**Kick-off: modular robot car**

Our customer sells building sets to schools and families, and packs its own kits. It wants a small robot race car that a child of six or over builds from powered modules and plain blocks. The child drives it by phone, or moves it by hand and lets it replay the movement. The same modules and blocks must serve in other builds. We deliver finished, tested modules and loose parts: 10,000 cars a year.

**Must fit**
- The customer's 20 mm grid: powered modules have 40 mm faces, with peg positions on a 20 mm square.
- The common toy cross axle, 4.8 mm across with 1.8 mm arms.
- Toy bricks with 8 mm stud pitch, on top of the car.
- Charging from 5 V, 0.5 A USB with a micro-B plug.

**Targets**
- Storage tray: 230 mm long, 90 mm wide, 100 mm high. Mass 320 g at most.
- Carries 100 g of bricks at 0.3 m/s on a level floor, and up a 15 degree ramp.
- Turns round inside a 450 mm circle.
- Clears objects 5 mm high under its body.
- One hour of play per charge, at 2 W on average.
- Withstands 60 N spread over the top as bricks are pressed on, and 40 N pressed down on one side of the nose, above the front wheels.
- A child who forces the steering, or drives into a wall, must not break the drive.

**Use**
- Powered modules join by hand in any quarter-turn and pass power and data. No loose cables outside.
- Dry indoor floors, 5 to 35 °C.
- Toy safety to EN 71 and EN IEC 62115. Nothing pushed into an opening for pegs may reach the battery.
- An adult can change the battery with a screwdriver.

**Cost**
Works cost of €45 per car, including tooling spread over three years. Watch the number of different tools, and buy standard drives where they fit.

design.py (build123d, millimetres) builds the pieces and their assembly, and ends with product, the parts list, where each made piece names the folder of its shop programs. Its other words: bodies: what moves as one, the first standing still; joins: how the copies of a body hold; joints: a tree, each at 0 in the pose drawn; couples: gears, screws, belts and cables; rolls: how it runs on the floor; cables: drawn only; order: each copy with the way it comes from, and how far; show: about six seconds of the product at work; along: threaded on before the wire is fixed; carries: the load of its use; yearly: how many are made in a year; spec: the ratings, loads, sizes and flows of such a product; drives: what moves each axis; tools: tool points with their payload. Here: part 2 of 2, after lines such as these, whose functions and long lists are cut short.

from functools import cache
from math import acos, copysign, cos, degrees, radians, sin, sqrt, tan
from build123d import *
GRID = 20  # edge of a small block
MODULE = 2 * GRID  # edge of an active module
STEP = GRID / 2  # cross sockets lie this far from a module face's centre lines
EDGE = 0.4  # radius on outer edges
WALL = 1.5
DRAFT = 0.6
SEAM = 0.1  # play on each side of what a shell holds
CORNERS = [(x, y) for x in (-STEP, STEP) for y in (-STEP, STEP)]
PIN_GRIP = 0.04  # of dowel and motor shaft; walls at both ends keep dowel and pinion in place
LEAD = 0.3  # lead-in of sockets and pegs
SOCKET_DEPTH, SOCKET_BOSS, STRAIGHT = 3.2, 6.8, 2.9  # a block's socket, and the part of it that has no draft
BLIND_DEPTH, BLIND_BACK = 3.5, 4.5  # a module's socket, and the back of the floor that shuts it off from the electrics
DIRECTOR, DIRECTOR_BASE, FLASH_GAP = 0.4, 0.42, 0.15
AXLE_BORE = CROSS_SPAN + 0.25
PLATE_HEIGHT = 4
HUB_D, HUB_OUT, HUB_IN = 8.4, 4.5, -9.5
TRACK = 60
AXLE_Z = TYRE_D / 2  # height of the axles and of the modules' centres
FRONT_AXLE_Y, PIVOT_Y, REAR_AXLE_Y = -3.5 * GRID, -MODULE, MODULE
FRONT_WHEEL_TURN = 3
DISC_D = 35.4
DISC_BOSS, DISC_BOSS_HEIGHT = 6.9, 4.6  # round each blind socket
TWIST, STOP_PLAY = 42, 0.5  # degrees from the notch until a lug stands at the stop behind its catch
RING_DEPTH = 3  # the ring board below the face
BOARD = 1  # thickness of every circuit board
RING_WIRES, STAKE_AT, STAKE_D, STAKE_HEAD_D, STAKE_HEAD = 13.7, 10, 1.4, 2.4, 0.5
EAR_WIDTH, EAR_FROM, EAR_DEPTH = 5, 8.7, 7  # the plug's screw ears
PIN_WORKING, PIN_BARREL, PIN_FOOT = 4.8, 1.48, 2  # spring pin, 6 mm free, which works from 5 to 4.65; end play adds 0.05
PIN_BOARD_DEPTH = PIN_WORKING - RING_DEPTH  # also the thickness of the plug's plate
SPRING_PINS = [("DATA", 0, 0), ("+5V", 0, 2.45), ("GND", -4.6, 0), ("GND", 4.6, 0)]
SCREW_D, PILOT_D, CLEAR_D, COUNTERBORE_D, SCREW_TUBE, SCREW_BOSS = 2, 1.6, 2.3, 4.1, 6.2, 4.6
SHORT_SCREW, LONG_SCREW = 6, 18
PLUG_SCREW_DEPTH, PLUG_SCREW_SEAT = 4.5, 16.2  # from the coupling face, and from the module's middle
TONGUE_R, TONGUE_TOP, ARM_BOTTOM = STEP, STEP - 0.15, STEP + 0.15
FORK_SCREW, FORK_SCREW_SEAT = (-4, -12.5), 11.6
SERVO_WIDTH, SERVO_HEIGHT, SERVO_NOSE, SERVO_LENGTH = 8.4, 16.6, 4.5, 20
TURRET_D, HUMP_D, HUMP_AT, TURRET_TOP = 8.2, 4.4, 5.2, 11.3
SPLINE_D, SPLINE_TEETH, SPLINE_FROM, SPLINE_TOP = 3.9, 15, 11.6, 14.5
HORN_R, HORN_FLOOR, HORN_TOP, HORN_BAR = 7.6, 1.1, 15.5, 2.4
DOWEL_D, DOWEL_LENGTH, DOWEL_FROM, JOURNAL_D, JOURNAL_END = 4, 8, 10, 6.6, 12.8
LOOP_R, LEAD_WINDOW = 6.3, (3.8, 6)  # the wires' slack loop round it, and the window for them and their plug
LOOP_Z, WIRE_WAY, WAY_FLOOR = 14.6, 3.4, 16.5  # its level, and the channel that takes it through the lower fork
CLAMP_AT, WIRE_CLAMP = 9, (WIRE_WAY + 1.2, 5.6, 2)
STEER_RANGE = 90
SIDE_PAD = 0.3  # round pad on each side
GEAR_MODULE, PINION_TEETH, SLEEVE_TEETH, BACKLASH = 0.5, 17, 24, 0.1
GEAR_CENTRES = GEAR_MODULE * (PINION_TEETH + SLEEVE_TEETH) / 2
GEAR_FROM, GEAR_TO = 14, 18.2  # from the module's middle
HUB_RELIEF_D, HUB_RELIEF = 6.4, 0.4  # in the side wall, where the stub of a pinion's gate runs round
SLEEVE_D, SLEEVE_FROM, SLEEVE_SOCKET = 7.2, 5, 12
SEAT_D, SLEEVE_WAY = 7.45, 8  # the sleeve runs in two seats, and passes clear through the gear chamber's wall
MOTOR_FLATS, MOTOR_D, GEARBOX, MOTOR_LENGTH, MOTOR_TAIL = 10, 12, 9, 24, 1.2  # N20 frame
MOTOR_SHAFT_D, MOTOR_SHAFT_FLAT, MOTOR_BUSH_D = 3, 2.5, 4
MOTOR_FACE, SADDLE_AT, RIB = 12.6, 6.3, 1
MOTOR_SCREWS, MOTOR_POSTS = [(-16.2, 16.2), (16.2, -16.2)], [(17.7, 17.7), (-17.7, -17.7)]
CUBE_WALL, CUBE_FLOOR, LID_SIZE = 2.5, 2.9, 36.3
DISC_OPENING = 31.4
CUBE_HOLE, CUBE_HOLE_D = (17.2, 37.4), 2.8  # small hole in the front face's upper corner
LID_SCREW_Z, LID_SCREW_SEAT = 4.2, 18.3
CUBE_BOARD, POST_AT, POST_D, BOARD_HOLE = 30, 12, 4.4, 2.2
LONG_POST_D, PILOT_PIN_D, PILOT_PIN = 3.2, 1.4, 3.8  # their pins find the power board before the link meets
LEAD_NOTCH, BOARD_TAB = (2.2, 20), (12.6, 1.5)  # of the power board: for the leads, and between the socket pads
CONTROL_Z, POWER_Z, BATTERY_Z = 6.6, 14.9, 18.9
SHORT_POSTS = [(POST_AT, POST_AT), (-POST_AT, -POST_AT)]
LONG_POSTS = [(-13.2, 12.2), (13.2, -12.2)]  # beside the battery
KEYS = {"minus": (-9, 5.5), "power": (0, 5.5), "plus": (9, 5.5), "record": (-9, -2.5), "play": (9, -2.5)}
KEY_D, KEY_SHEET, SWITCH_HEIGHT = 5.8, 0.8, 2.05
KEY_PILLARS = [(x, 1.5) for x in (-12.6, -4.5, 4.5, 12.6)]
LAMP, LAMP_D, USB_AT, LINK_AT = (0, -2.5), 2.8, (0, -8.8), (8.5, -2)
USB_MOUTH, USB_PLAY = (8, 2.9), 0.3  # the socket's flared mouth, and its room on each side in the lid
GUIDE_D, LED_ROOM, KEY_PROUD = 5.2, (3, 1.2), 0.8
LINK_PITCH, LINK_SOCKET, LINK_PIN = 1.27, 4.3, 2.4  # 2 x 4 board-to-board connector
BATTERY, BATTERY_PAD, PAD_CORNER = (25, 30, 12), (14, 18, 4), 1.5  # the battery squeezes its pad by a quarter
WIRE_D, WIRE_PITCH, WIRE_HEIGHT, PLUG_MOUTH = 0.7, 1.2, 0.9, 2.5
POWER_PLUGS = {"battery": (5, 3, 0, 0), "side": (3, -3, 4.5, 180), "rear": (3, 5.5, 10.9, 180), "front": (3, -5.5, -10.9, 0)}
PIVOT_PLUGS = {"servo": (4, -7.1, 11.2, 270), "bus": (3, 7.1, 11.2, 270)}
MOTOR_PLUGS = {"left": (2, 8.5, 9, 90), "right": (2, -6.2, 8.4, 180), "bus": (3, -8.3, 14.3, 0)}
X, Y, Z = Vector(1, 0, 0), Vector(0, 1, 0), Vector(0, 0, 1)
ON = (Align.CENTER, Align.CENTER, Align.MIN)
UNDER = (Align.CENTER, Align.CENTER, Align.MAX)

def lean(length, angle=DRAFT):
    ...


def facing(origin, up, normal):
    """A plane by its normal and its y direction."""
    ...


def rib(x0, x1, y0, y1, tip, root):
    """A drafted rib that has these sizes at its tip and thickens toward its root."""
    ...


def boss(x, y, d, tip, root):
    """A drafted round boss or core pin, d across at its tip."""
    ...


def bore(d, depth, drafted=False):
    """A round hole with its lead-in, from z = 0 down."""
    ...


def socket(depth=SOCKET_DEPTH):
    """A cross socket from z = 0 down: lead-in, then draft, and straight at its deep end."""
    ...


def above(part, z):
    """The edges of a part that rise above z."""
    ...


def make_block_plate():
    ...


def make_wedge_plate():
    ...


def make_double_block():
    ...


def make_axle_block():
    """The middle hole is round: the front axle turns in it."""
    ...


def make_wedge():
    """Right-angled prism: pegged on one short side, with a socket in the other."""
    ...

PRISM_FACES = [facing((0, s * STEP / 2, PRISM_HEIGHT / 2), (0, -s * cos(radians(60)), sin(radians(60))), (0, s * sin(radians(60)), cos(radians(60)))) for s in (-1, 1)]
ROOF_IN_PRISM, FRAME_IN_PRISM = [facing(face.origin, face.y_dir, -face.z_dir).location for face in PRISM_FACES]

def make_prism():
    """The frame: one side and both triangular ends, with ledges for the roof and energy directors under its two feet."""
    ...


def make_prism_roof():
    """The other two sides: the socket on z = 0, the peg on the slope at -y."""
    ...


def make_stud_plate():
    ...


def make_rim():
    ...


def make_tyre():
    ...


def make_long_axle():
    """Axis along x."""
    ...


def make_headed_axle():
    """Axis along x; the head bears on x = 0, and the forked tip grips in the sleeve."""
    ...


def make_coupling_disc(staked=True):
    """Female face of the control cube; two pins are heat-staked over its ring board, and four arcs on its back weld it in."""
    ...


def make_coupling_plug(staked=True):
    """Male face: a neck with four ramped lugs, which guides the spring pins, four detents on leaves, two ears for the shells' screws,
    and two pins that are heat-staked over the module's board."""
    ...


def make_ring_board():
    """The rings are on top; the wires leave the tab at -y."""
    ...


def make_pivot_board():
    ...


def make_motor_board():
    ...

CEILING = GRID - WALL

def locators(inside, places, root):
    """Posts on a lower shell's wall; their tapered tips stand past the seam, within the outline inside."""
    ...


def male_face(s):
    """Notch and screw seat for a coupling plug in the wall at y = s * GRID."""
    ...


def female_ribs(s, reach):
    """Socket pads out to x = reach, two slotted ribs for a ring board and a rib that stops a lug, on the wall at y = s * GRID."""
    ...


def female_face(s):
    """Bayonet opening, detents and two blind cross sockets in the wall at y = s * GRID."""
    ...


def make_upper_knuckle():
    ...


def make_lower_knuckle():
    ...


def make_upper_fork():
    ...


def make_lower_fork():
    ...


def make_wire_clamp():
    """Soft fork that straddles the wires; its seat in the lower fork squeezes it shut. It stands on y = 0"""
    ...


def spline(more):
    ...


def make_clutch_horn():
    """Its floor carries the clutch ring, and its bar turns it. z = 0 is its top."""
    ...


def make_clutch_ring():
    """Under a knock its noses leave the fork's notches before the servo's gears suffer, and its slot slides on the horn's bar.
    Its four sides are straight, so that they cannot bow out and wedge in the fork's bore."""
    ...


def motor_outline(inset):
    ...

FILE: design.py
def motor_can(more):
    """Section of the motor: round, with flats across x."""
    with BuildSketch() as s:
        Circle(MOTOR_D / 2 + more)
        Rectangle(MOTOR_FLATS + 2 * more, 2 * MOTOR_D, mode=Mode.INTERSECT)
    return s.sketch


def motor_shell(upper):
    """Half of the motor module. The motors lie nose to tail in the seam, each geared to the sleeve on its own side."""
    hand, wall = 1 if upper else -1, MOTOR_FACE + 0.1
    with BuildPart() as p:
        extrude(motor_outline(0), GRID, taper=DRAFT)
        fillet(p.edges().group_by(Axis.Z)[-1], EDGE)
        with BuildPart():
            Cylinder(DISC_D / 2, 2 * MODULE, rotation=(0, 90, 0))
            extrude(motor_outline(-SIDE_PAD), GRID, taper=DRAFT, mode=Mode.INTERSECT)
        extrude(motor_outline(WALL), CEILING, taper=DRAFT, mode=Mode.SUBTRACT)
        for s in (-1, 1):
            add(rib(s * wall, s * (wall + RIB), -CEILING, CEILING, 0, CEILING))  # wall of a gear chamber
            add(rib(s * (SADDLE_AT - RIB / 2), s * (SADDLE_AT + RIB / 2), -13.5, 13.5, 0, CEILING))
        for x, y in CORNERS:
            add(boss(x, y, SOCKET_BOSS, GRID - BLIND_BACK, CEILING))
        for x, y in MOTOR_SCREWS:
            add(rib(hand * copysign(wall + RIB / 2, x), hand * copysign(CEILING + 0.2, x), y - copysign(SCREW_TUBE / 2, y), copysign(CEILING + 0.2, y), 0, CEILING))
        add(female_ribs(1, wall + RIB / 2))
        if not upper:
            add(locators(motor_outline(WALL + SEAM), [(-x, y) for x, y in MOTOR_POSTS], CEILING))
        male_face(-1)
        female_face(1)
        with Locations(*[(x, y, GRID) for x, y in CORNERS]):
            add(socket(BLIND_DEPTH), mode=Mode.SUBTRACT)
        Cylinder(SEAT_D / 2, 2 * MODULE, rotation=(0, 90, 0), mode=Mode.SUBTRACT)
        for s in (-1, 1):
            with Locations((s * (wall + RIB / 2), 0)):
                Cylinder(SLEEVE_WAY / 2, 2 * RIB, rotation=(0, 90, 0), mode=Mode.SUBTRACT)
            nose = facing((0, s * GEAR_CENTRES, 0), Z, s * hand * X)
            with Locations(nose):
                Box(MOTOR_FLATS + 0.2, MOTOR_D + 2 * SEAM, MOTOR_FACE - 1, align=ON, mode=Mode.SUBTRACT)
                Cylinder((MOTOR_BUSH_D + SEAM) / 2, GEAR_FROM, align=ON, mode=Mode.SUBTRACT)
            with Locations(nose.offset(GEAR_TO)):
                Cylinder(HUB_RELIEF_D / 2, CEILING + HUB_RELIEF - GEAR_TO, align=ON, mode=Mode.SUBTRACT)
            extrude(nose * motor_can(SEAM), 1 - MOTOR_FACE, mode=Mode.SUBTRACT)
        for x, y in MOTOR_SCREWS:
            add(boss(hand * x, y, COUNTERBORE_D, WALL if upper else SHORT_SCREW, GRID), mode=Mode.SUBTRACT)
            with Locations(facing((hand * x, y, 0), Y, -Z)):
                add(bore(CLEAR_D if upper else PILOT_D, SHORT_SCREW), mode=Mode.SUBTRACT)
    return p.part


def make_motor_cover():
    return motor_shell(True)


def make_motor_base():
    return motor_shell(False)


def gear(teeth, turn):
    """Involute spur gear of 20 degrees, with a tooth at the angle turn."""
    pitch = GEAR_MODULE * teeth / 2
    base, tip, root = pitch * cos(radians(20)), pitch + GEAR_MODULE, pitch - 1.25 * GEAR_MODULE
    involute = lambda r: degrees(tan(acos(base / r)) - acos(base / r))
    half = lambda r: 90 / teeth - degrees(BACKLASH / 4 / pitch) + involute(pitch) - involute(max(r, base))
    at = lambda r, a: (r * cos(radians(a)), r * sin(radians(a)))
    with BuildSketch() as s:
        with BuildLine():
            for a in (turn + k * 360 / teeth for k in range(teeth)):
                for side in (-1, 1):
                    Line(at(root, a + side * half(root)), at(base, a + side * half(base)))
                    ThreePointArc(*[at(r, a + side * half(r)) for r in (base, pitch + 0.1, tip)])
                Line(at(tip, a - half(tip)), at(tip, a + half(tip)))
                Line(at(root, a + half(root)), at(root, a + 360 / teeth - half(root)))
        make_face()
    return Sketch([f if f.normal_at().Z > 0 else -f for f in s.faces()])


def d_shaft(more):
    with BuildSketch() as s:
        Circle(MOTOR_SHAFT_D / 2 + more)
        with Locations((0, MOTOR_SHAFT_FLAT + more)):
            Rectangle(2 * MOTOR_SHAFT_D, MOTOR_SHAFT_D, mode=Mode.SUBTRACT)
    return s.sketch


def make_pinion():
    with BuildPart() as p:
        extrude(gear(PINION_TEETH, 180), GEAR_TO - GEAR_FROM)
        extrude(d_shaft(-PIN_GRIP / 2), GEAR_TO - GEAR_FROM, mode=Mode.SUBTRACT)
        Cone(MOTOR_SHAFT_D / 2 + LEAD, MOTOR_SHAFT_FLAT - MOTOR_SHAFT_D / 2 - 0.1, 0.7, align=ON, mode=Mode.SUBTRACT)
    return p.part


SLEEVE_END = TRACK / 2 + HUB_IN


def make_gear_sleeve():
    """Output of one side; z counts from the module's middle."""
    with BuildPart() as p:
        extrude(Pos(Z=GEAR_FROM) * gear(SLEEVE_TEETH, 180 / SLEEVE_TEETH), GEAR_TO - GEAR_FROM)
        add(boss(0, 0, SLEEVE_D - 0.04, SLEEVE_FROM, GEAR_FROM))
        with Locations((0, 0, GEAR_TO)):
            Cylinder(SLEEVE_D / 2, SLEEVE_END - GEAR_TO, align=ON)
        chamfer(p.edges().group_by(Axis.Z)[-1], LEAD)
        with Locations((0, 0, SLEEVE_END)):
            add(socket(SLEEVE_END - SLEEVE_SOCKET), mode=Mode.SUBTRACT)
        add(boss(0, 0, AXLE_BORE - 0.4, SLEEVE_SOCKET - 1, SLEEVE_FROM), mode=Mode.SUBTRACT)
    return p.part


# ================================================================ control cube (its lid's face on z = 0)
CUBE_DISCS = {"side": facing((0, 0, MODULE), -X, -Z), "rear": facing((GRID, 0, GRID), -Y, -X), "front": facing((-GRID, 0, GRID), Y, X)}
CUBE_SOCKETS = [facing((x, s * GRID, GRID + z), Z, s * Y) for s in (-1, 1) for x, z in CORNERS]
LID_SCREWS = [facing((0, s * LID_SCREW_SEAT, LID_SCREW_Z), Z, s * Y) for s in (-1, 1)]


@cache
def cube_hollow():
    """The room in the cube, less the pads that shut the sockets off. These and four ribs guide the battery, and the ribs' tips seat the power board."""
    floor, (width, length, height), half = MODULE - CUBE_FLOOR, BATTERY, SOCKET_BOSS / 2
    tip, back, seat = STEP - half - 1, GRID - BLIND_BACK, POWER_Z + BOARD + SEAM
    with BuildPart() as pad:
        add(rib(-half, half, back, GRID, tip, floor))
        chamfer(pad.edges().group_by(Axis.Z)[0].sort_by(Axis.Y)[0], 1)
    with BuildPart() as p:
        with BuildSketch(Plane.XY.offset(WALL)):
            RectangleRounded(MODULE - 2 * CUBE_WALL, MODULE - 2 * CUBE_WALL, 1)
        extrude(amount=floor - WALL, taper=DRAFT)
        with BuildSketch():
            RectangleRounded(LID_SIZE + 0.1, LID_SIZE + 0.1, 1.05)
        extrude(amount=WALL)
        for sx, sy in [(a, b) for a in (-1, 1) for b in (-1, 1)]:
            with Locations(Location((sx * STEP, 0), 90 - 90 * sy)):
                add(pad.part, mode=Mode.SUBTRACT)
            add(rib(sx * (width / 2 + 0.4), sx * (width / 2 + 1.5), sy * 13.9, sy * GRID, seat, floor), mode=Mode.SUBTRACT)
            add(rib(sx * 9.5, sx * (width / 2 + 1), sy * 13.9, sy * (length / 2 + 1), BATTERY_Z + height, floor), mode=Mode.SUBTRACT)
    return p.part


@cache
def disc_seat(depth):
    """Recess for a coupling disc, and the opening behind it."""
    with BuildPart() as p:
        Cylinder(DISC_D / 2 + 0.1, WALL + FLASH_GAP, align=ON)
        Cylinder(DISC_OPENING / 2, depth, align=ON)
        with Locations(*CORNERS):
            Cylinder(DISC_BOSS / 2 + 0.1, depth, align=ON)
    return p.part


def make_cube_housing():
    with BuildPart() as p:
        Box(MODULE, MODULE, MODULE, align=ON)
        fillet(above(p.part, 0.1), EDGE)
        add(cube_hollow(), mode=Mode.SUBTRACT)
        with Locations(*CUBE_DISCS.values()):
            add(disc_seat(CUBE_FLOOR), mode=Mode.SUBTRACT)
        with Locations(*CUBE_SOCKETS):
            add(socket(BLIND_DEPTH), mode=Mode.SUBTRACT)
        with Locations(*LID_SCREWS):
            Cylinder(COUNTERBORE_D / 2, GRID - LID_SCREW_SEAT, align=ON, mode=Mode.SUBTRACT)
            Cylinder(CLEAR_D / 2, 1, align=UNDER, mode=Mode.SUBTRACT)
        with Locations(facing((-GRID, *CUBE_HOLE), Z, -X)):
            Cylinder(CUBE_HOLE_D / 2, WALL, align=UNDER, mode=Mode.SUBTRACT)
    return p.part


def make_cube_lid():
    """Control panel: it carries keypad, light guide and control board, and its long posts hold the power board on its seat"""
    ear, usb = GRID - CUBE_WALL - 0.15, [size + 2 * USB_PLAY for size in USB_MOUTH]
    with BuildPart() as p:
        with BuildSketch():
            RectangleRounded(LID_SIZE, LID_SIZE, 1)
            with Locations(*KEYS.values()):
                Circle(KEY_D / 2 + 0.2, mode=Mode.SUBTRACT)
            with Locations(LAMP):
                Circle(LAMP_D / 2 + SEAM, mode=Mode.SUBTRACT)
            with Locations(USB_AT):
                RectangleRounded(*usb, 0.5, mode=Mode.SUBTRACT)
        extrude(amount=WALL)
        with BuildSketch(Plane((*USB_AT, WALL), x_dir=X, z_dir=-Z)):
            RectangleRounded(usb[0] + 2 * LEAD, usb[1] + 2 * LEAD, 0.5 + LEAD)
        extrude(amount=0.6, taper=30, mode=Mode.SUBTRACT)
        for s in (-1, 1):
            add(rib(-EAR_WIDTH / 2, EAR_WIDTH / 2, s * 10.9, s * ear, CONTROL_Z, WALL))
            with Locations(facing((0, s * (ear + lean(CONTROL_Z)), LID_SCREW_Z), Z, s * Y)):
                add(bore(PILOT_D, 5.7), mode=Mode.SUBTRACT)
        for x, y in SHORT_POSTS:
            add(boss(x, y, POST_D, CONTROL_Z, WALL))
            with Locations((x, y, CONTROL_Z)):
                add(bore(PILOT_D, CONTROL_Z - 1, drafted=True), mode=Mode.SUBTRACT)
        for x, y in LONG_POSTS:
            add(boss(x, y, LONG_POST_D, POWER_Z, WALL))
            with Locations((x, y, POWER_Z)):
                Cylinder(PILOT_PIN_D / 2, LINK_PIN, align=ON)
            with Locations((x, y, POWER_Z + LINK_PIN)):
                Cone(PILOT_PIN_D / 2, PILOT_PIN_D / 2 - LEAD, PILOT_PIN - LINK_PIN, align=ON)
    return p.part


def make_keypad():
    """Five keys on a silicone sheet, which four pillars hold against the lid. z = 0 is the sheet's front"""
    gap = CONTROL_Z - WALL
    with BuildPart() as p:
        with BuildSketch():
            with Locations((0, 1.5)):
                RectangleRounded(29, 15.6, 2)
            with Locations(LAMP):
                Circle(GUIDE_D / 2 + 0.3, mode=Mode.SUBTRACT)
        extrude(amount=KEY_SHEET)
        with Locations(*KEYS.values()):
            Cylinder(KEY_D / 2, WALL + KEY_PROUD, align=UNDER)
            Cone(1.5, 1.2, gap - SWITCH_HEIGHT - 0.25, align=ON)
        fillet(p.edges().group_by(Axis.Z)[0], 0.5)
        with Locations(*KEY_PILLARS):
            Cone(1.1, 0.9, gap + 0.3, align=ON)
    return p.part


def make_light_guide():
    """It stands over the lamp, shut in between lid and board. z = 0 is its shoulder"""
    height = CONTROL_Z - WALL - SEAM
    with BuildPart() as p:
        Cylinder(LAMP_D / 2, WALL, align=UNDER)
        chamfer(p.edges().group_by(Axis.Z)[0], 0.2)
        Cone(GUIDE_D / 2, GUIDE_D / 2 - 2 * lean(height), height, align=ON)
        with Locations((0, 0, height)):
            Cylinder(LED_ROOM[0] / 2, LED_ROOM[1], align=UNDER, mode=Mode.SUBTRACT)
    return p.part


def make_battery_pad():
    with BuildPart() as p:
        with BuildSketch():
            RectangleRounded(*BATTERY_PAD[:2], PAD_CORNER)
        extrude(amount=BATTERY_PAD[2])
    return p.part


def make_control_board():
    with BuildPart() as p:
        with BuildSketch():
            RectangleRounded(CUBE_BOARD, CUBE_BOARD, 1)
            with Locations(*SHORT_POSTS):
                Circle(BOARD_HOLE / 2, mode=Mode.SUBTRACT)
            with Locations(*[(copysign(POST_AT + 2, x), copysign(POST_AT + 2, y)) for x, y in LONG_POSTS]):
                RectangleRounded(9, 9, 2.5, mode=Mode.SUBTRACT)
        extrude(amount=BOARD)
    return p.part


def make_power_board():
    """Its parts and headers are on top, which faces the lid; the battery's pad is on its back."""
    with BuildPart() as p:
        with BuildSketch() as s:
            RectangleRounded(CUBE_BOARD, CUBE_BOARD, 1)
            RectangleRounded(BOARD_TAB[0], CUBE_BOARD + 2 * BOARD_TAB[1], 0.5)
            fillet([v for v in s.vertices() if abs(abs(v.X) - BOARD_TAB[0] / 2) + abs(abs(v.Y) - CUBE_BOARD / 2) < 0.01], 0.5)
            with Locations((-CUBE_BOARD / 2, 0), (CUBE_BOARD / 2, 0)):
                RectangleRounded(2 * LEAD_NOTCH[0], LEAD_NOTCH[1], 1, mode=Mode.SUBTRACT)
            with Locations(*[(-x, y) for x, y in LONG_POSTS]):
                Circle(PILOT_PIN_D / 2 + SEAM, mode=Mode.SUBTRACT)
        extrude(amount=BOARD)
    return p.part


# ================================================================ bought parts
def pan_screw(length, head_d, head, point):
    with BuildPart() as p:
        with BuildSketch(Plane.XZ):
            tip, taper = point
            Polygon((0, -length), (tip / 2, -length), (SCREW_D / 2, taper - length), (SCREW_D / 2, 0), (head_d / 2, 0), (head_d / 2, 0.55 * head), (0.33 * head_d, head), (0, head), align=None)
        revolve(axis=Axis.Z)
        with Locations((0, 0, head)):
            Box(2, 0.5, 0.9, align=UNDER, mode=Mode.SUBTRACT)
            Box(0.5, 2, 0.9, align=UNDER, mode=Mode.SUBTRACT)
    return p.part


def make_short_screw():
    return pan_screw(SHORT_SCREW, 3.8, 1.66, (0.4, 1.6))


def make_long_screw():
    return pan_screw(LONG_SCREW, 3.8, 1.66, (0.4, 1.6))


def make_horn_screw():
    return pan_screw(4, 4, 1.6, (1.5, 0.25))


def make_dowel():
    with BuildPart() as p:
        Cylinder(DOWEL_D / 2, DOWEL_LENGTH, align=ON)
        chamfer(p.edges().filter_by(GeomType.CIRCLE), 0.4)
    return p.part


def make_spring_pin():
    """The foot stands on z = 0 and the plunger points to -z."""
    with BuildPart() as p:
        Cylinder(0.5, PIN_WORKING, align=UNDER)
        fillet(p.edges().group_by(Axis.Z)[0], 0.45)
        Cylinder(PIN_BARREL / 2, 4.05, align=UNDER)
        Cylinder(PIN_FOOT / 2, 0.5, align=UNDER)
    return p.part


def turret(more):
    with BuildSketch() as s:
        Circle(TURRET_D / 2 + more)
        with Locations((0, HUMP_AT)):
            Circle(HUMP_D / 2 + more)
    return s.sketch


SERVO_LEAD = Vector(-SERVO_WIDTH / 2, 13, -4)


def make_servo():
    """Slim micro servo; its output axis is z."""
    with BuildPart() as p:
        with Locations((0, SERVO_LENGTH / 2 - SERVO_NOSE)):
            Box(SERVO_WIDTH, SERVO_LENGTH, SERVO_HEIGHT)
        fillet(p.edges().filter_by(Axis.Z), 0.6)
        for z in (-5.5, 4):  # seams of the three-part case
            with BuildSketch(Plane.XY.offset(z)):
                with Locations((0, SERVO_LENGTH / 2 - SERVO_NOSE)):
                    Rectangle(SERVO_WIDTH, SERVO_LENGTH)
                    RectangleRounded(SERVO_WIDTH - 0.3, SERVO_LENGTH - 0.3, 0.5, mode=Mode.SUBTRACT)
            extrude(amount=-0.2, mode=Mode.SUBTRACT)
        extrude(turret(0), TURRET_TOP)
        with Locations((0, 0, TURRET_TOP)):
            Cylinder(SPLINE_D / 2 + 0.03, 4, align=UNDER, mode=Mode.SUBTRACT)
    return p.part


def make_servo_output():
    with BuildPart() as p:
        with Locations((0, 0, SPLINE_FROM)):
            Cylinder(SPLINE_D / 2, SPLINE_FROM - TURRET_TOP + 3.95, align=UNDER)
        extrude(Pos(Z=SPLINE_FROM) * spline(0), SPLINE_TOP - SPLINE_FROM)
        with Locations((0, 0, SPLINE_TOP)):
            Cylinder(SCREW_D / 2, 4.5, align=UNDER, mode=Mode.SUBTRACT)
    return p.part


def make_gearmotor():
    """The gearbox's face is z = 0; the leads leave the end cap toward +y."""
    with BuildPart() as p:
        Box(MOTOR_FLATS, MOTOR_D, GEARBOX, align=UNDER)
        for z in (-2.4, -6.3):  # open between the gearbox's plates
            with Locations((0, 0, z)):
                Box(MOTOR_FLATS, 7, 3, mode=Mode.SUBTRACT)
                Cylinder(MOTOR_FLATS / 2 - 0.4, 3)
        extrude(Pos(Z=-GEARBOX) * motor_can(0), GEARBOX - MOTOR_LENGTH)
        with Locations((0, 0, -MOTOR_LENGTH)):
            Cylinder(2.5, MOTOR_TAIL, align=UNDER)
        Cylinder(MOTOR_BUSH_D / 2, RIB + 0.1, align=ON)
        Cylinder(MOTOR_SHAFT_D / 2 + 0.03, 6, mode=Mode.SUBTRACT)
    return p.part


def make_gearmotor_shaft():
    with BuildPart() as p:
        with Locations((0, 0, GEAR_TO - MOTOR_FACE)):
            Cylinder(MOTOR_SHAFT_D / 2, GEAR_TO - MOTOR_FACE + 2.95, align=UNDER)
        with Locations((0, MOTOR_SHAFT_FLAT, GEAR_FROM - MOTOR_FACE)):
            Box(MOTOR_D, MOTOR_SHAFT_D, GEARBOX, align=ON, mode=Mode.SUBTRACT)
    return p.part


def make_battery():
    with BuildPart() as p:
        Box(*BATTERY, align=ON)
        fillet(p.edges().filter_by(Axis.Y), 1.2)
    return p.part


def wire_plug(ways):
    """The wires leave toward +x."""
    width = WIRE_PITCH * (ways - 1) + 3
    with BuildPart() as p:
        with Locations((PLUG_MOUTH - 2.25, 0)):
            Box(4.5, width, 1.4, align=ON)
        with Locations((PLUG_MOUTH - 1.9, 0)):
            Box(3.8, width - 1.4, 1.6, align=ON)
        with Locations((PLUG_MOUTH - 1.2, 0)):
            Box(1, width - 0.4, 1.6, align=ON)
    return p.part


def make_two_way_plug():
    return wire_plug(2)


def make_three_way_plug():
    return wire_plug(3)


def make_four_way_plug():
    return wire_plug(4)


def make_five_way_plug():
    return wire_plug(5)


def make_usb_socket():
    """Upright USB micro-B socket, 6.9 x 1.85 inside; its mouth is toward -z."""
    height = CONTROL_Z - 0.3
    shell = lambda w, h, c: [(-w / 2, h / 2), (-w / 2, c - h / 2), (c - w / 2, -h / 2), (w / 2 - c, -h / 2), (w / 2, c - h / 2), (w / 2, h / 2)]
    with BuildPart() as p:
        with BuildSketch():
            Polygon(*shell(7.5, 2.45, 0.9), align=None)
        extrude(amount=-height)
        with BuildSketch(Plane.XY.offset(-height)):
            Polygon(*shell(*USB_MOUTH, 1), align=None)
        extrude(amount=0.5, taper=25)
        with BuildSketch(Plane.XY.offset(-height)):
            Polygon(*shell(6.9, 1.85, 0.75), align=None)
        extrude(amount=3.6, mode=Mode.SUBTRACT)
        with Locations((0, 0.3, 0.8 - height)):
            Box(5, 0.6, 2.8, align=ON)
    return p.part


def make_link_socket():
    with BuildPart() as p:
        Box(3.1, 5.5, LINK_SOCKET, align=ON)
        with Locations((0, 0, LINK_SOCKET)):
            with GridLocations(LINK_PITCH, LINK_PITCH, 2, 4):
                Box(0.42, 0.42, 3.4, align=UNDER, mode=Mode.SUBTRACT)
    return p.part


def make_link_header():
    base = POWER_Z - CONTROL_Z - BOARD - LINK_SOCKET
    with BuildPart() as p:
        Box(3.4, 5.1, base, align=ON)
        with GridLocations(LINK_PITCH, LINK_PITCH, 2, 4):
            Box(0.4, 0.4, base + LINK_PIN, align=ON)
    return p.part


# ================================================================ where things lie in the car
def place(x, y, z, up=Y, normal=Z):
    """A place whose height counts from the modules' centre line."""
    return facing((x, y, AXLE_Z + z), up, normal).location


UPSIDE_DOWN = Rot(0, 180, 0)
CUBE = place(-GRID, 0, 0, Z, X)
PIVOT = place(0, PIVOT_Y, 0)
MOTOR = place(0, REAR_AXLE_Y, 0)
PLUG_FACES = [place(0, -GRID, 0, Z, -Y), place(0, GRID, 0, Z, Y)]
PIVOT_BOARD, MOTOR_BOARD = [face * Pos(Z=PIN_BOARD_DEPTH) for face in PLUG_FACES]
FEMALE_FACES = [*[CUBE * disc.location for disc in CUBE_DISCS.values()], place(0, PIVOT_Y - GRID, 0, Z, Y), place(0, REAR_AXLE_Y + GRID, 0, -Z, -Y)]
RING_BOARDS = [face * Pos(Z=RING_DEPTH + BOARD) * UPSIDE_DOWN for face in FEMALE_FACES]
CONTROL_BOARD, POWER_BOARD = CUBE * Pos(Z=CONTROL_Z), CUBE * Pos(Z=POWER_Z + BOARD) * UPSIDE_DOWN
POWER_LINK_AT = (-LINK_AT[0], LINK_AT[1])

OUTWARD = facing((0, 0, 0), Z, X).location
DRIVES = [MOTOR * Rot(Z=turn) * OUTWARD for turn in (0, 180)]  # left, right: z runs out along the rear axle
GEARMOTORS = [drive * Pos(GEAR_CENTRES, 0, MOTOR_FACE) for drive in DRIVES]
FRONT_AXLE = place(0, FRONT_AXLE_Y, 0) * Rot(X=FRONT_WHEEL_TURN)
WHEELS = [side * Pos(Z=TRACK / 2) for side in [FRONT_AXLE * Rot(Z=turn) * OUTWARD for turn in (0, 180)] + DRIVES]

AXLE_BLOCKS = [place(x, PIVOT_Y - GRID, 0, -X, -Y) for x in (STEP, -STEP)]
DOUBLE_BLOCKS = [place(0, PIVOT_Y - 2 * GRID, -STEP, Z, -Y), place(0, GRID + STEP, GRID)]
DARK_WEDGES = [*[place(x, PIVOT_Y - 3 * GRID, -STEP, Z, -Y) for x in (STEP, -STEP)], place(0, GRID + STEP, 2 * GRID)]
RED_WEDGES = [*[place(x, PIVOT_Y - 2 * GRID, STEP, Z, -Y) for x in (STEP, -STEP)], place(0, MODULE, GRID + STEP, Z, Y)]
WHITE_PRISMS = [place(x, REAR_AXLE_Y + GRID, STEP, Z, Y) for x in (STEP, -STEP)]
ON_FACE = [face.location for face in PRISM_FACES]
UPRIGHT = [support * ON_FACE[1] * Rot(Z=90) for support in WHITE_PRISMS]
DARK_PRISMS = [*UPRIGHT, UPRIGHT[0] * ON_FACE[0] * Rot(Z=180), UPRIGHT[1] * ON_FACE[1] * Rot(Z=180), UPRIGHT[1] * ON_FACE[0]]


def plug_place(board, plug):
    _, x, y, way = plug
    return board * Pos(x, y, BOARD) * Rot(Z=way)


def plug_places(ways):
    sets = ((POWER_BOARD, POWER_PLUGS), (PIVOT_BOARD, PIVOT_PLUGS), (MOTOR_BOARD, MOTOR_PLUGS))
    return [plug_place(board, plug) for board, plugs in sets for plug in plugs.values() if plug[0] == ways]


SHORT_SCREWS = [
    *[CONTROL_BOARD * Pos(x, y, BOARD) for x, y in SHORT_POSTS],
    *[CUBE * seat.location for seat in LID_SCREWS],
    *[place(0, s * (GRID + PLUG_SCREW_DEPTH), side * PLUG_SCREW_SEAT, Y, side * Z) for s in (-1, 1) for side in (-1, 1)],
    *[MOTOR * Pos(x, y, WALL) for x, y in MOTOR_SCREWS],
]


def copies(part, places):
    return [at * part for at in places]


if __name__ == "__main__":
    wedge, wedge_plate, prism, roof = make_wedge(), make_wedge_plate(), make_prism(), make_prism_roof()
    assembly = Compound(children=[
        CUBE * make_cube_housing(),  # Cube housing-1
        CUBE * make_cube_lid(),  # Cube lid-1
        *copies(make_coupling_disc(), FEMALE_FACES[:3]),  # Coupling disc
        *copies(make_ring_board(), RING_BOARDS),  # Ring board
        CUBE * Pos(Z=WALL) * make_keypad(),  # Keypad-1
        CUBE * Pos(*LAMP, WALL) * make_light_guide(),  # Light guide-1
        CONTROL_BOARD * make_control_board(),  # Control board-1
        CONTROL_BOARD * Pos(USB_AT) * make_usb_socket(),  # USB socket-1
        CONTROL_BOARD * Pos(*LINK_AT, BOARD) * make_link_socket(),  # Link socket-1
        POWER_BOARD * make_power_board(),  # Power board-1
        POWER_BOARD * Pos(*POWER_LINK_AT, BOARD) * make_link_header(),  # Link header-1
        CUBE * Pos(Z=BATTERY_Z) * make_battery(),  # Battery-1
        POWER_BOARD * UPSIDE_DOWN * make_battery_pad(),  # Battery pad-1
        *copies(make_coupling_plug(), PLUG_FACES),  # Coupling plug
        *copies(make_spring_pin(), [board * Pos(x, y) for board in (PIVOT_BOARD, MOTOR_BOARD) for _, x, y in SPRING_PINS]),  # Spring pin
        PIVOT * make_upper_knuckle(),  # Upper knuckle-1
        PIVOT * UPSIDE_DOWN * make_lower_knuckle(),  # Lower knuckle-1
        PIVOT_BOARD * make_pivot_board(),  # Pivot board-1
        PIVOT * make_servo(),  # Servo-1
        PIVOT * make_servo_output(),  # Servo output-1
        PIVOT * Pos(Z=HORN_TOP) * make_clutch_horn(),  # Clutch horn-1
        PIVOT * Pos(Z=SPLINE_FROM + HORN_FLOOR) * make_clutch_ring(),  # Clutch ring-1
        PIVOT * Pos(Z=HORN_TOP) * make_horn_screw(),  # Horn screw-1
        PIVOT * make_upper_fork(),  # Upper fork-1
        PIVOT * UPSIDE_DOWN * make_lower_fork(),  # Lower fork-1
        PIVOT * UPSIDE_DOWN * Pos(Z=DOWEL_FROM) * make_dowel(),  # Dowel-1
        place(0, PIVOT_Y - CLAMP_AT, -WAY_FLOOR, Z, -Y) * make_wire_clamp(),  # Wire clamp-1
        PIVOT * Pos(*FORK_SCREW, FORK_SCREW_SEAT) * make_long_screw(),  # Long screw-1
        MOTOR * make_motor_cover(),  # Motor cover-1
        MOTOR * UPSIDE_DOWN * make_motor_base(),  # Motor base-1
        MOTOR_BOARD * make_motor_board(),  # Motor board-1
        *copies(make_gearmotor(), GEARMOTORS),  # Gearmotor
        *copies(make_gearmotor_shaft(), GEARMOTORS),  # Gearmotor shaft
        *copies(make_pinion(), [drive * Pos(GEAR_CENTRES, 0, GEAR_FROM) for drive in DRIVES]),  # Pinion
        *copies(make_gear_sleeve(), DRIVES),  # Gear sleeve
        *copies(make_two_way_plug(), plug_places(2)),  # Two-way plug
        *copies(make_three_way_plug(), plug_places(3)),  # Three-way plug
        *copies(make_four_way_plug(), plug_places(4)),  # Four-way plug
        *copies(make_five_way_plug(), plug_places(5)),  # Five-way plug
        *copies(make_short_screw(), SHORT_SCREWS),  # Short screw
        *copies(make_rim(), WHEELS),  # Rim
        *copies(make_tyre(), WHEELS),  # Tyre
        FRONT_AXLE * make_long_axle(),  # Long axle-1
        *copies(make_headed_axle(), [MOTOR * Rot(Z=turn) * Pos(X=TRACK / 2 + HUB_OUT) for turn in (0, 180)]),  # Headed axle
        place(0, 0, GRID) * make_stud_plate(),  # Stud plate-1
        *copies(make_axle_block(), AXLE_BLOCKS),  # Axle block
        *copies(make_double_block(), DOUBLE_BLOCKS),  # Double block
        *copies(make_block_plate(), AXLE_BLOCKS + DOUBLE_BLOCKS),  # Block plate
        *copies(wedge, DARK_WEDGES),  # Dark wedge
        *copies(wedge_plate, DARK_WEDGES),  # Dark wedge plate
        *copies(wedge, RED_WEDGES),  # Red wedge
        *copies(wedge_plate, RED_WEDGES),  # Red wedge plate
        *copies(prism, [at * FRAME_IN_PRISM for at in DARK_PRISMS]),  # Dark prism
        *copies(roof, [at * ROOF_IN_PRISM for at in DARK_PRISMS]),  # Dark prism roof
        *copies(prism, [at * FRAME_IN_PRISM for at in WHITE_PRISMS]),  # White prism
        *copies(roof, [at * ROOF_IN_PRISM for at in WHITE_PRISMS]),  # White prism roof
    ])


# ================================================================ product
RED, DARK, WHITE, BLACK = "#e8402c plastic", "#404245 plastic", "#f2f2f2 plastic", "#202022 plastic"


def made(folder, material, finish, **more):
    return {"folder": folder, "material": material, "finish": finish, **more}


def bought(name, material, finish, grams, **more):
    return {"bought": name, "material": material, "finish": finish, "grams": grams, **more}

def named(piece, *numbers):
    return [f"{piece}-{n}" for n in numbers]


def normal(at):
    return Plane(at).z_dir


def put(copy, way=None, travel=10):
    """One step of assembly: the copy comes from that way."""
    step = {"put": copy if isinstance(copy, list) else [copy]}
    return {**step, "from": list(way), "travel": travel} if way else step


def twist_on(group, s):
    """A module enters the cube's face turned back, and is twisted home against the stops. Front and rear stop opposite ways, so the cube cannot roll."""
    return {**put(group, s * Y), "turn": {"at": [0, s * GRID, AXLE_Z], "axis": [0, 1, 0], "angle": s * TWIST}}


def roll_in(n, arc=14):
    """A sleeve is lowered beside its pinion, pushed into mesh, and rolls that many degrees down the pinion into its open seats."""
    drive = DRIVES[n - 1]
    mesh = drive * Pos(X=GEAR_CENTRES) * Rot(Z=180 - arc / 2) * Pos(X=GEAR_MODULE * PINION_TEETH / 2)
    apart = 2.4 * GEAR_MODULE * Plane(drive * Rot(Z=180 - arc)).x_dir
    return {**put(f"Gear sleeve-{n}"), "path": [list(apart), list(25 * Z)],
            "turn": {"at": list(mesh.position), "axis": list(normal(drive)), "angle": -arc * (1 + PINION_TEETH / SLEEVE_TEETH)}}


# Each block: its body, the piece with its pegs, its place, and what its pegs go into; up to the spoiler, in the order in which they are pegged on
BLOCKS = [
    *[(f"Axle block-{n}", f"Block plate-{n}", AXLE_BLOCKS[n - 1], ["Upper fork-1", "Lower fork-1"]) for n in (1, 2)],
    ("Double block-1", "Block plate-3", DOUBLE_BLOCKS[0], named("Axle block", 1, 2)),
    *[(f"Red wedge-{n}", f"Red wedge plate-{n}", RED_WEDGES[n - 1], [f"Axle block-{n}"]) for n in (1, 2)],
    *[(f"Dark wedge-{n}", f"Dark wedge plate-{n}", DARK_WEDGES[n - 1], ["Double block-1"]) for n in (1, 2)],
    ("Double block-2", "Block plate-4", DOUBLE_BLOCKS[1], ["Motor cover-1"]),
    ("Dark wedge-3", "Dark wedge plate-3", DARK_WEDGES[2], ["Double block-2"]),
    ("Red wedge-3", "Red wedge plate-3", RED_WEDGES[2], ["Double block-2"]),
    *[(f"White prism-{n}", f"White prism roof-{n}", WHITE_PRISMS[n - 1], ["Motor cover-1"]) for n in (1, 2)],
    *[(f"Dark prism-{n}", f"Dark prism roof-{n}", DARK_PRISMS[n - 1], [host]) for n, host in enumerate([*named("White prism", 1, 2), "Dark prism roof-1", "Dark prism-2", "Dark prism roof-2"], 1)],
]
NOSE_BLOCKS, TAIL_BLOCKS, SPOILER = BLOCKS[:7], BLOCKS[7:13], BLOCKS[13:]
ON_BOARDS = {
    "Control board-1": ["USB socket-1", "Link socket-1"],
    "Power board-1": ["Link header-1", "Five-way plug-1", *named("Three-way plug", 1, 2, 3)],
    "Pivot board-1": [*named("Spring pin", 1, 2, 3, 4), "Four-way plug-1", "Three-way plug-4"],
    "Motor board-1": [*named("Spring pin", 5, 6, 7, 8), *named("Two-way plug", 1, 2), "Three-way plug-5"],
}


def peg_on(block):
    return put("@" + block[0].lower(), normal(block[2]), 25)


def populate(board, at, under):
    """The first few parts go on a board's underside, the others on its top."""
    parts = ON_BOARDS[board]
    sides = [(parts[:under], -normal(at)), (parts[under:], normal(at))]
    return {"group": board.lower(), "steps": [put(board), *[put(some, way) for some, way in sides if some]]}


ORDER = [
    *[{"group": body.lower(), "steps": [put(body), put(plate, normal(at * FRAME_IN_PRISM) if "roof" in plate else -normal(at), 20)]} for body, plate, at, _ in BLOCKS],
    *[{"group": f"disc {n}", "steps": [put(f"Ring board-{n}"), put(f"Coupling disc-{n}", -normal(FEMALE_FACES[n - 1]))]} for n in (1, 2, 3)],
    *[{"group": f"wheel {n}", "steps": [put(f"Rim-{n}"), put(f"Tyre-{n}", normal(WHEELS[n - 1]), 20)]} for n in (1, 2, 3, 4)],
    populate("Control board-1", CONTROL_BOARD, 1),
    populate("Power board-1", POWER_BOARD, 0),
    populate("Pivot board-1", PIVOT_BOARD, 4),
    populate("Motor board-1", MOTOR_BOARD, 4),
    {"group": "panel", "steps": [put("Cube lid-1"), put("Light guide-1", X, 20), put("Keypad-1", X, 20), put("@control board-1", X, 20), put(named("Short screw", 1, 2), X)]},
    {"group": "padded board", "steps": [put("@power board-1"), put("Battery pad-1", X)]},
    {"group": "pivot plug", "steps": [put("@pivot board-1"), put("Coupling plug-1", Y, 15)]},
    {"group": "motor plug", "steps": [put("@motor board-1"), put("Coupling plug-2", -Y, 15)]},
    {"group": "pivot", "steps": [
        put("Lower fork-1"), put("Dowel-1", Z, 20), put("Ring board-4", Z, 20),  # its lead is laid round the guard tube, in the open pocket
        put("Wire clamp-1", Z, 20), put("Lower knuckle-1", Z, 25),  # the lead's plug rises through the window of the empty shell
        put(["Servo-1", "Servo output-1"], Z, 25), put("@pivot plug", Y, 15), put("Short screw-5", -Z),  # both leads are plugged above the servo
        put("Upper knuckle-1", Z, 25), put("Short screw-6", Z), put("Clutch horn-1", Z), put("Horn screw-1", Z), put("Clutch ring-1", Z),
        put("Upper fork-1", Z, 25), put("Long screw-1", Z, 30)]},
    *[{"group": f"drive {n}", "steps": [put([f"Gearmotor-{n}", f"Gearmotor shaft-{n}"]), put(f"Pinion-{n}", normal(DRIVES[n - 1]))]} for n in (1, 2)],
    {"group": "motor module", "steps": [
        put("Motor base-1"), put("@drive 1", Z, 25), put("@drive 2", Z, 25), roll_in(1), roll_in(2),
        put("Ring board-5", Z, 20), put("@motor plug", -Y, 15), put("Short screw-7", -Z),  # the three leads are plugged above the motors
        put("Motor cover-1", Z, 25), put(named("Short screw", 8, 9, 10), Z, 30)]},
    {"group": "half spoiler", "steps": [put("@" + SPOILER[0][0].lower()), *[peg_on(block) for block in SPOILER[2:]]]},
    put("Cube housing-1"),
    *[put(f"@disc {n}", -normal(FEMALE_FACES[n - 1])) for n in (1, 2, 3)],
    put("Battery-1", -X, 40), put("@padded board", -X, 30),  # the four leads stand in the board's notches, and are plugged through the open mouth
    put("@panel", -X, 25), put("Short screw-3", -Z), put("Short screw-4", Z),
    twist_on("@pivot", -1), twist_on("@motor module", 1),
    put("Stud plate-1", Z),
    *[peg_on(block) for block in NOSE_BLOCKS + TAIL_BLOCKS],
    put("@half spoiler", normal(SPOILER[0][2]), 25), peg_on(SPOILER[1]),
    put("Long axle-1", X, 60),
    *[put(f"@wheel {n}", normal(WHEELS[n - 1]), 20) for n in (1, 2, 3, 4)],
    *[put(f"Headed axle-{n}", normal(DRIVES[n - 1]), 30) for n in (1, 2)],
]

JOINS = [
    *[[plate, body, "weld"] for body, plate, _, _ in BLOCKS],
    *[[plate, host, "press"] for _, plate, _, hosts in BLOCKS for host in hosts],
    *[[part, board, "solder"] for board, parts in ON_BOARDS.items() for part in parts],  # of a wire plug only the header is soldered, and the plug pulls out
    *[[f"Coupling disc-{n}", "Cube housing-1", "weld"] for n in (1, 2, 3)],
    *[[f"Coupling disc-{n}", f"Ring board-{n}", "stake"] for n in (1, 2, 3)],
    ["Coupling plug-1", "Pivot board-1", "stake"], ["Coupling plug-2", "Motor board-1", "stake"],
    ["Coupling plug-1", "Coupling disc-3", "snap"], ["Coupling plug-2", "Coupling disc-2", "snap"],  # bayonets: the lugs carry, and only the detents snap
    ["Battery pad-1", "Power board-1", "glue"], ["Stud plate-1", "Cube housing-1", "press"],
    ["Servo output-1", "Clutch horn-1", "press"], ["Dowel-1", "Lower fork-1", "press"], ["Wire clamp-1", "Lower fork-1", "press"],
    *[[f"Gearmotor shaft-{n}", f"Pinion-{n}", "press"] for n in (1, 2)],
    *[["Long axle-1", f"Rim-{n}", "press"] for n in (1, 2)],
    *[[f"Headed axle-{n}", hub, "press"] for n in (1, 2) for hub in (f"Rim-{n + 2}", f"Gear sleeve-{n}")],
]


# ---------------------------------------------------------------- wiring
def wires(colours, at, stations, on_frame=99):
    """Wires side by side through stations (point, direction, the way across them); those after on_frame swing with the nose."""
    frame = Plane(at)
    turned = lambda v: frame.from_local_coords(Vector(v).normalized()) - frame.origin
    return [{"d": WIRE_D, "finish": f"{colour} plastic", "through": [
        ["frame" if i < on_frame else "nose", list(frame.from_local_coords(Vector(point) + across * WIRE_PITCH * (k - (len(colours) - 1) / 2))), list(turned(way))]
        for i, (point, way, across) in enumerate(stations)]} for k, colour in enumerate(colours)]


def mouth(board, at, plug):
    """Where the wires leave a plug, in the frame at."""
    return (at.inverse() * plug_place(board, plug) * Pos(PLUG_MOUTH, 0, WIRE_HEIGHT)).position


def round_journal(angle):
    way = Vector(cos(radians(angle)), sin(radians(angle)))
    return (LOOP_R * way - LOOP_Z * Z, Z.cross(way), Z)


def over_edge(s, y, plug, across):
    """The end of a lead in the cube: through the power board's notch at x = s * SLOT, and in an arch to its header, which leaves slack for plugging."""
    return [((s * SLOT, y, POWER_Z + BOARD + 0.7), -Z, across), ((s * SLOT, y, ARCH + BEND), -Z, across), ((s * (SLOT - BEND), y, ARCH), -s * X, across),
            ((plug.X + s * 5, plug.Y, ARCH), -s * X, across), (plug, -s * X, across)]


def end_lead(s, plug):
    """From the cube's front or rear ring board, along the slot beside the battery."""
    turn = RING_WIRES - (RING_BACK - SLOT)
    return [((s * RING_BACK, s * RING_WIRES, GRID), -s * X, Z), ((s * SLOT, s * turn, GRID), -s * Y, Z), *over_edge(s, s * (turn - 3.4), plug, -s * Y)]


BUS = ["red", "yellow", "black"]
RING_BACK, BEND = GRID - RING_DEPTH - BOARD, 2.4
SLOT, ARCH = 13.8, POWER_Z - 3.2  # middle of the slots beside the battery, and the level at which the leads cross the power board
POWER_AT = {name: mouth(POWER_BOARD, CUBE, plug) for name, plug in POWER_PLUGS.items()}
PIVOT_AT = {name: mouth(PIVOT_BOARD, PIVOT, plug) for name, plug in PIVOT_PLUGS.items()}
MOTOR_AT = {name: mouth(MOTOR_BOARD, MOTOR, plug) for name, plug in MOTOR_PLUGS.items()}
LEAD_X, OVER = MOTOR_LENGTH - MOTOR_FACE - 1.4, MOTOR_AT["left"].Z + BEND
DOWN = MOTOR_AT["right"] + (BEND + WIRE_PITCH / 4) * (X + Z)  # where the right motor's lead comes down to its header

# Rails: USB 5 V 0.5 A charges the battery; the battery (3.7 V, 3 A at most, two wires a pole and its thermistor) feeds the power board.
# Its converter makes the bus (5.1 V; plus, data, ground) behind a switch and a self-resetting fuse that holds 0.75 A and trips by 1.5 A.
# The three drives run on 0.55 A together. Stalled, they take 0.44 + 0.44 + 0.53 = 1.4 A for the seconds until their own fuses trip,
# which at 85% is 2.6 A from a cell run down to 3.3 V; the bus's fuse trips by 2.7 A from the cell.
# The controller switches the bus off at the power key, and so stops every drive.
# A regulator on the control board makes 3.3 V, 20 mA, for the radio, the keys and the lamp. Both boards meet in the 2 x 4 link.
# The bus runs from the power board to the cube's three ring boards, over the spring pins to the pivot and motor boards, and on to their ring boards.
# Steering servo: pivot board, four wires (plus, pulse, potentiometer, ground), behind a 0.2 A self-resetting fuse.
# Left and right gearmotor: one bridge and one such fuse each on the motor board, two wires, which also carry back-EMF sensing and braking.
# Pushed by hand the motors make 13 V for each m/s: a diode keeps that off the bus, and a suppressor holds the 30 V bridges near 15 V.
CABLES = [
    *wires(["red", "red", "white", "black", "black"], CUBE, [
        ((-BATTERY[0] / 2, 0, BATTERY_Z + 6), -X, Y), ((-BATTERY[0] / 2 - BEND, 0, BATTERY_Z + 6 - BEND), -Z, Y), *over_edge(-1, 0, POWER_AT["battery"], Y)]),
    *wires(BUS, CUBE, [((RING_WIRES, 0, GRID + RING_BACK), -Z, Y), ((SLOT + 0.4, POWER_AT["side"].Y / 2, BATTERY_Z + 4), -Z, X), *over_edge(1, POWER_AT["side"].Y, POWER_AT["side"], -Y)]),
    *wires(BUS, CUBE, end_lead(1, POWER_AT["rear"])),
    *wires(BUS, CUBE, end_lead(-1, POWER_AT["front"])),
    *wires(["red", "orange", "white", "black"], PIVOT, [
        (SERVO_LEAD, -X, Y), ((PIVOT_AT["servo"].X, SERVO_LEAD.Y, SERVO_LEAD.Z + SERVO_LEAD.X - PIVOT_AT["servo"].X), Z, Y), (PIVOT_AT["servo"], Z, X)]),
    *wires(BUS, PIVOT, [
        (PIVOT_AT["bus"], -Z, X), ((LOOP_R, 15, BEND - 2), -Z, X), ((LOOP_R, 15 - BEND, -2), -Y, X), ((LOOP_R, BEND, -2), -Y, X),
        ((LOOP_R, 0, -2 - BEND), -Z, X), ((LOOP_R, 0, -TONGUE_TOP), -Z, X), *[round_journal(angle) for angle in (65, 120, 175, 225)],
        *[((0, -y, -LOOP_Z), -Y, Z) for y in (CLAMP_AT, CLAMP_AT + WIRE_CLAMP[2])], ((0, -RING_BACK, -RING_WIRES), -Y, X)], on_frame=7),
    *wires(["red", "blue"], MOTOR, [
        ((-LEAD_X, GEAR_CENTRES, MOTOR_D / 2), Z, X), ((-LEAD_X, GEAR_CENTRES, OVER - BEND), Z, X), ((-LEAD_X, GEAR_CENTRES - BEND, OVER), -Y, X),
        (MOTOR_AT["left"] + BEND * (Y + Z), -Y, X), (MOTOR_AT["left"], -Z, X)]),
    *wires(["red", "blue"], MOTOR, [
        ((LEAD_X, -GEAR_CENTRES, MOTOR_D / 2), Z, X), ((DOWN.X, -GEAR_CENTRES, DOWN.Z), Z, X), ((DOWN.X, (DOWN.Y - GEAR_CENTRES) / 2, OVER), -Y, X),
        (DOWN, -Z, X), (MOTOR_AT["right"], -X, -Z)]),
    *wires(BUS, MOTOR, [(MOTOR_AT["bus"], -X, Z), (MOTOR_AT["bus"] + (BEND - 0.2) * (Y - X), Y, Z), ((0, STEP, RING_WIRES), Y, X), ((0, RING_BACK, RING_WIRES), Y, X)]),
]

GEAR_RATIO = SLEEVE_TEETH / PINION_TEETH
SIDES = {1: "left", 2: "right"}
SERVO = "micro servo 20 x 8.4 without lugs, 180 degrees, 5 V 0.6 A, metal gears 250:1, 0.16 N m, with potentiometer feedback lead"
GEARMOTOR = "DC gear motor 12 mm (N20 frame), 5 V 0.55 A, 100:1, 183 rpm, 0.076 N m, short D-shaft, with leads"

product = {
    "name": "Modular robot race car",
    "yearly": 10000,
    "pieces": {
        "Cube housing": made("cube_housing", "ABS", RED),
        "Cube lid": made("cube_lid", "ABS", RED),
        "Coupling disc": made("coupling_disc", "ABS", RED, set=True),
        "Keypad": made("keypad", "silicone", "white rubber"),
        "Light guide": made("light_guide", "PC", "clear"),
        "Battery pad": made("battery_pad", "foam", "dark grey foam"),
        "Coupling plug": made("coupling_plug", "acetal (POM)", WHITE, set=True),
        "Upper knuckle": made("upper_knuckle", "ABS", WHITE),
        "Lower knuckle": made("lower_knuckle", "ABS", WHITE),
        "Upper fork": made("upper_fork", "ABS", WHITE),
        "Lower fork": made("lower_fork", "ABS", WHITE),
        "Clutch horn": made("clutch_horn", "acetal (POM)", BLACK),
        "Clutch ring": made("clutch_ring", "acetal (POM)", WHITE),
        "Wire clamp": made("wire_clamp", "TPE", "#2b2b2c rubber"),
        "Motor cover": made("motor_cover", "ABS", WHITE),
        "Motor base": made("motor_base", "ABS", WHITE),
        "Pinion": made("pinion", "PA6", "#e6dfc8 plastic"),
        "Gear sleeve": made("gear_sleeve", "acetal (POM)", BLACK),
        "Rim": made("rim", "ABS", WHITE),
        "Tyre": made("tyre", "TPE", "#2b2b2c rubber"),
        "Long axle": made("long_axle", "acetal (POM)", BLACK),
        "Headed axle": made("headed_axle", "acetal (POM)", BLACK),
        "Stud plate": made("stud_plate", "ABS", WHITE),
        "Axle block": made("axle_block", "ABS", RED),
        "Double block": made("double_block", "ABS", RED),
        "Block plate": made("block_plate", "ABS", RED),
        "Dark wedge": made("wedge", "ABS", DARK),
        "Red wedge": made("wedge", "ABS", RED),
        "Dark wedge plate": made("wedge_plate", "ABS", DARK),
        "Red wedge plate": made("wedge_plate", "ABS", RED),
        "Dark prism": made("prism", "ABS", DARK),
        "White prism": made("prism", "ABS", WHITE),
        "Dark prism roof": made("prism_roof", "ABS", DARK),
        "White prism roof": made("prism_roof", "ABS", WHITE),
        "Ring board": made("ring_board", "FR4", "black"),
        "Control board": made("control_board", "FR4", "green"),
        "Power board": made("power_board", "FR4", "green"),
        "Pivot board": made("pivot_board", "FR4", "green"),
        "Motor board": made("motor_board", "FR4", "green"),
        "Servo": bought(SERVO, "PA6", "#23407a plastic", 7),
        "Servo output": bought(SERVO, "brass C360", "brass", 0.6, threads=[{"male": False, "d": SCREW_D, "pitch": 0.4, "from": [0, 0, SPLINE_TOP], "to": [0, 0, SPLINE_TOP - 4]}]),
        "Gearmotor": bought(GEARMOTOR, "steel DC01", "zinc steel", 9.2),
        "Gearmotor shaft": bought(GEARMOTOR, "steel C45", "steel", 0.4),
        "Battery": bought("lithium polymer battery 3.7 V 750 mAh, 4 C, hard case 30 x 25 x 12, with protection circuit and thermistor", "PC", DARK, 17),
        "Spring pin": bought("spring contact pin 6.0 mm free, working from 5.0 to 4.65, 12 V 3 A, gold plated", "brass C360", "gold", 0.06),
        **{f"{word}-way plug": bought(f"keyed wire plug with header, Pico-EZmate 1.2 mm, {ways} ways, 2 A", "PA6", BLACK, 0.03 * ways) for word, ways in (("Two", 2), ("Three", 3), ("Four", 4), ("Five", 5))},
        "USB socket": bought("USB micro-B socket, upright, 5 V 1.8 A", "brass C260", "nickel", 0.3),
        "Link socket": bought("board-to-board socket 2 x 4, 1.27 mm, 1 A", "PA6", BLACK, 0.1),
        "Link header": bought("board-to-board stacking header 2 x 4, 1.27 mm, 1 A", "PA6", BLACK, 0.1),
        "Dowel": {"bought": f"ISO2338 {DOWEL_D}x{DOWEL_LENGTH}"},
        "Short screw": {"bought": f"TAPPING {SCREW_D}x{SHORT_SCREW}"},
        "Long screw": {"bought": f"TAPPING {SCREW_D}x{LONG_SCREW}"},
        "Horn screw": {"bought": "ISO7045 M2x4"},  # with a locking patch
    },
    "bodies": {
        "frame": ["Cube housing-1"],
        # Horn and clutch ring turn with the nose until an overload makes them slip
        "nose": ["Upper fork-1", "Lower fork-1", "Long screw-1", "Dowel-1", "Ring board-4", "Wire clamp-1", "Servo output-1", "Clutch horn-1", "Clutch ring-1", "Horn screw-1", *[copy for block in NOSE_BLOCKS for copy in block[:2]]],
        "front wheels": ["Long axle-1", *named("Rim", 1, 2), *named("Tyre", 1, 2)],
        **{f"{side} wheel": [f"Gear sleeve-{n}", f"Headed axle-{n}", f"Rim-{n + 2}", f"Tyre-{n + 2}"] for n, side in SIDES.items()},
        **{f"{side} pinion": [f"Gearmotor shaft-{n}", f"Pinion-{n}"] for n, side in SIDES.items()},
    },
    "joins": JOINS,
    "joints": [
        {"name": "steer", "type": "hinge", "on": "frame", "moves": "nose", "at": list(PIVOT.position), "axis": [0, 0, 1], "range": [-STEER_RANGE, STEER_RANGE]},
        {"name": "front wheels", "type": "hinge", "on": "nose", "moves": "front wheels", "at": list(FRONT_AXLE.position), "axis": [1, 0, 0]},
        *[{"name": f"{side} wheel", "type": "hinge", "on": "frame", "moves": f"{side} wheel", "at": list((DRIVES[n - 1] * Pos(Z=GEAR_FROM)).position), "axis": [1, 0, 0]} for n, side in SIDES.items()],
        *[{"name": f"{side} pinion", "type": "hinge", "on": "frame", "moves": f"{side} pinion", "at": list(GEARMOTORS[n - 1].position), "axis": [1, 0, 0]} for n, side in SIDES.items()],
    ],
    "couples": [{"follows": f"{side} pinion", "drive": f"{side} wheel", "ratio": -GEAR_RATIO, "between": [f"Pinion-{n}", f"Gear sleeve-{n}"]} for n, side in SIDES.items()],
    "drives": [  # each peak is what the motor gives behind its fuse
        {"joint": "steer", "by": ["Servo-1", "Servo output-1"], "rated": 0.05, "peak": 0.14, "speed": 450},
        *[{"joint": f"{side} wheel", "by": [f"Gearmotor-{n}", f"Gearmotor shaft-{n}"], "rated": 0.024, "peak": 0.075, "speed": 720} for n, side in SIDES.items()],
    ],
    "rolls": {"along": [0, -1, 0], "wheels": [["front wheels", "Tyre-1", "Tyre-2"], ["left wheel", "Tyre-3"], ["right wheel", "Tyre-4"]]},
    "tools": [{"on": "Stud plate-1", "at": [0, 0, AXLE_Z + GRID + PLATE_HEIGHT], "payload_kg": 0.1}],
    "carries": [{"on": ["Stud plate-1"], "newtons": 1}],
    "cables": CABLES,
    "order": ORDER,
    "show": [
        {"move": {"roll": 150}, "seconds": 1.2},
        {"move": {"roll": 220, "steer": 45}, "seconds": 1.1},
        {"move": {"roll": 300, "steer": -45}, "seconds": 1.5},
        {"move": {"roll": 360, "steer": 0}, "seconds": 0.9},
        {"move": {"roll": 0}, "seconds": 1.6},
    ],
    "spec": {"size": [206, 77, 86], "grams": 280, "volts": 5, "watts": 2, "run_hours": 1,
             "loads": [{"on": "Stud plate-1", "newtons": 60, "way": [0, 0, -1]}, {"on": "Axle block-1", "newtons": 40, "way": [0, 0, -1]}]},
}
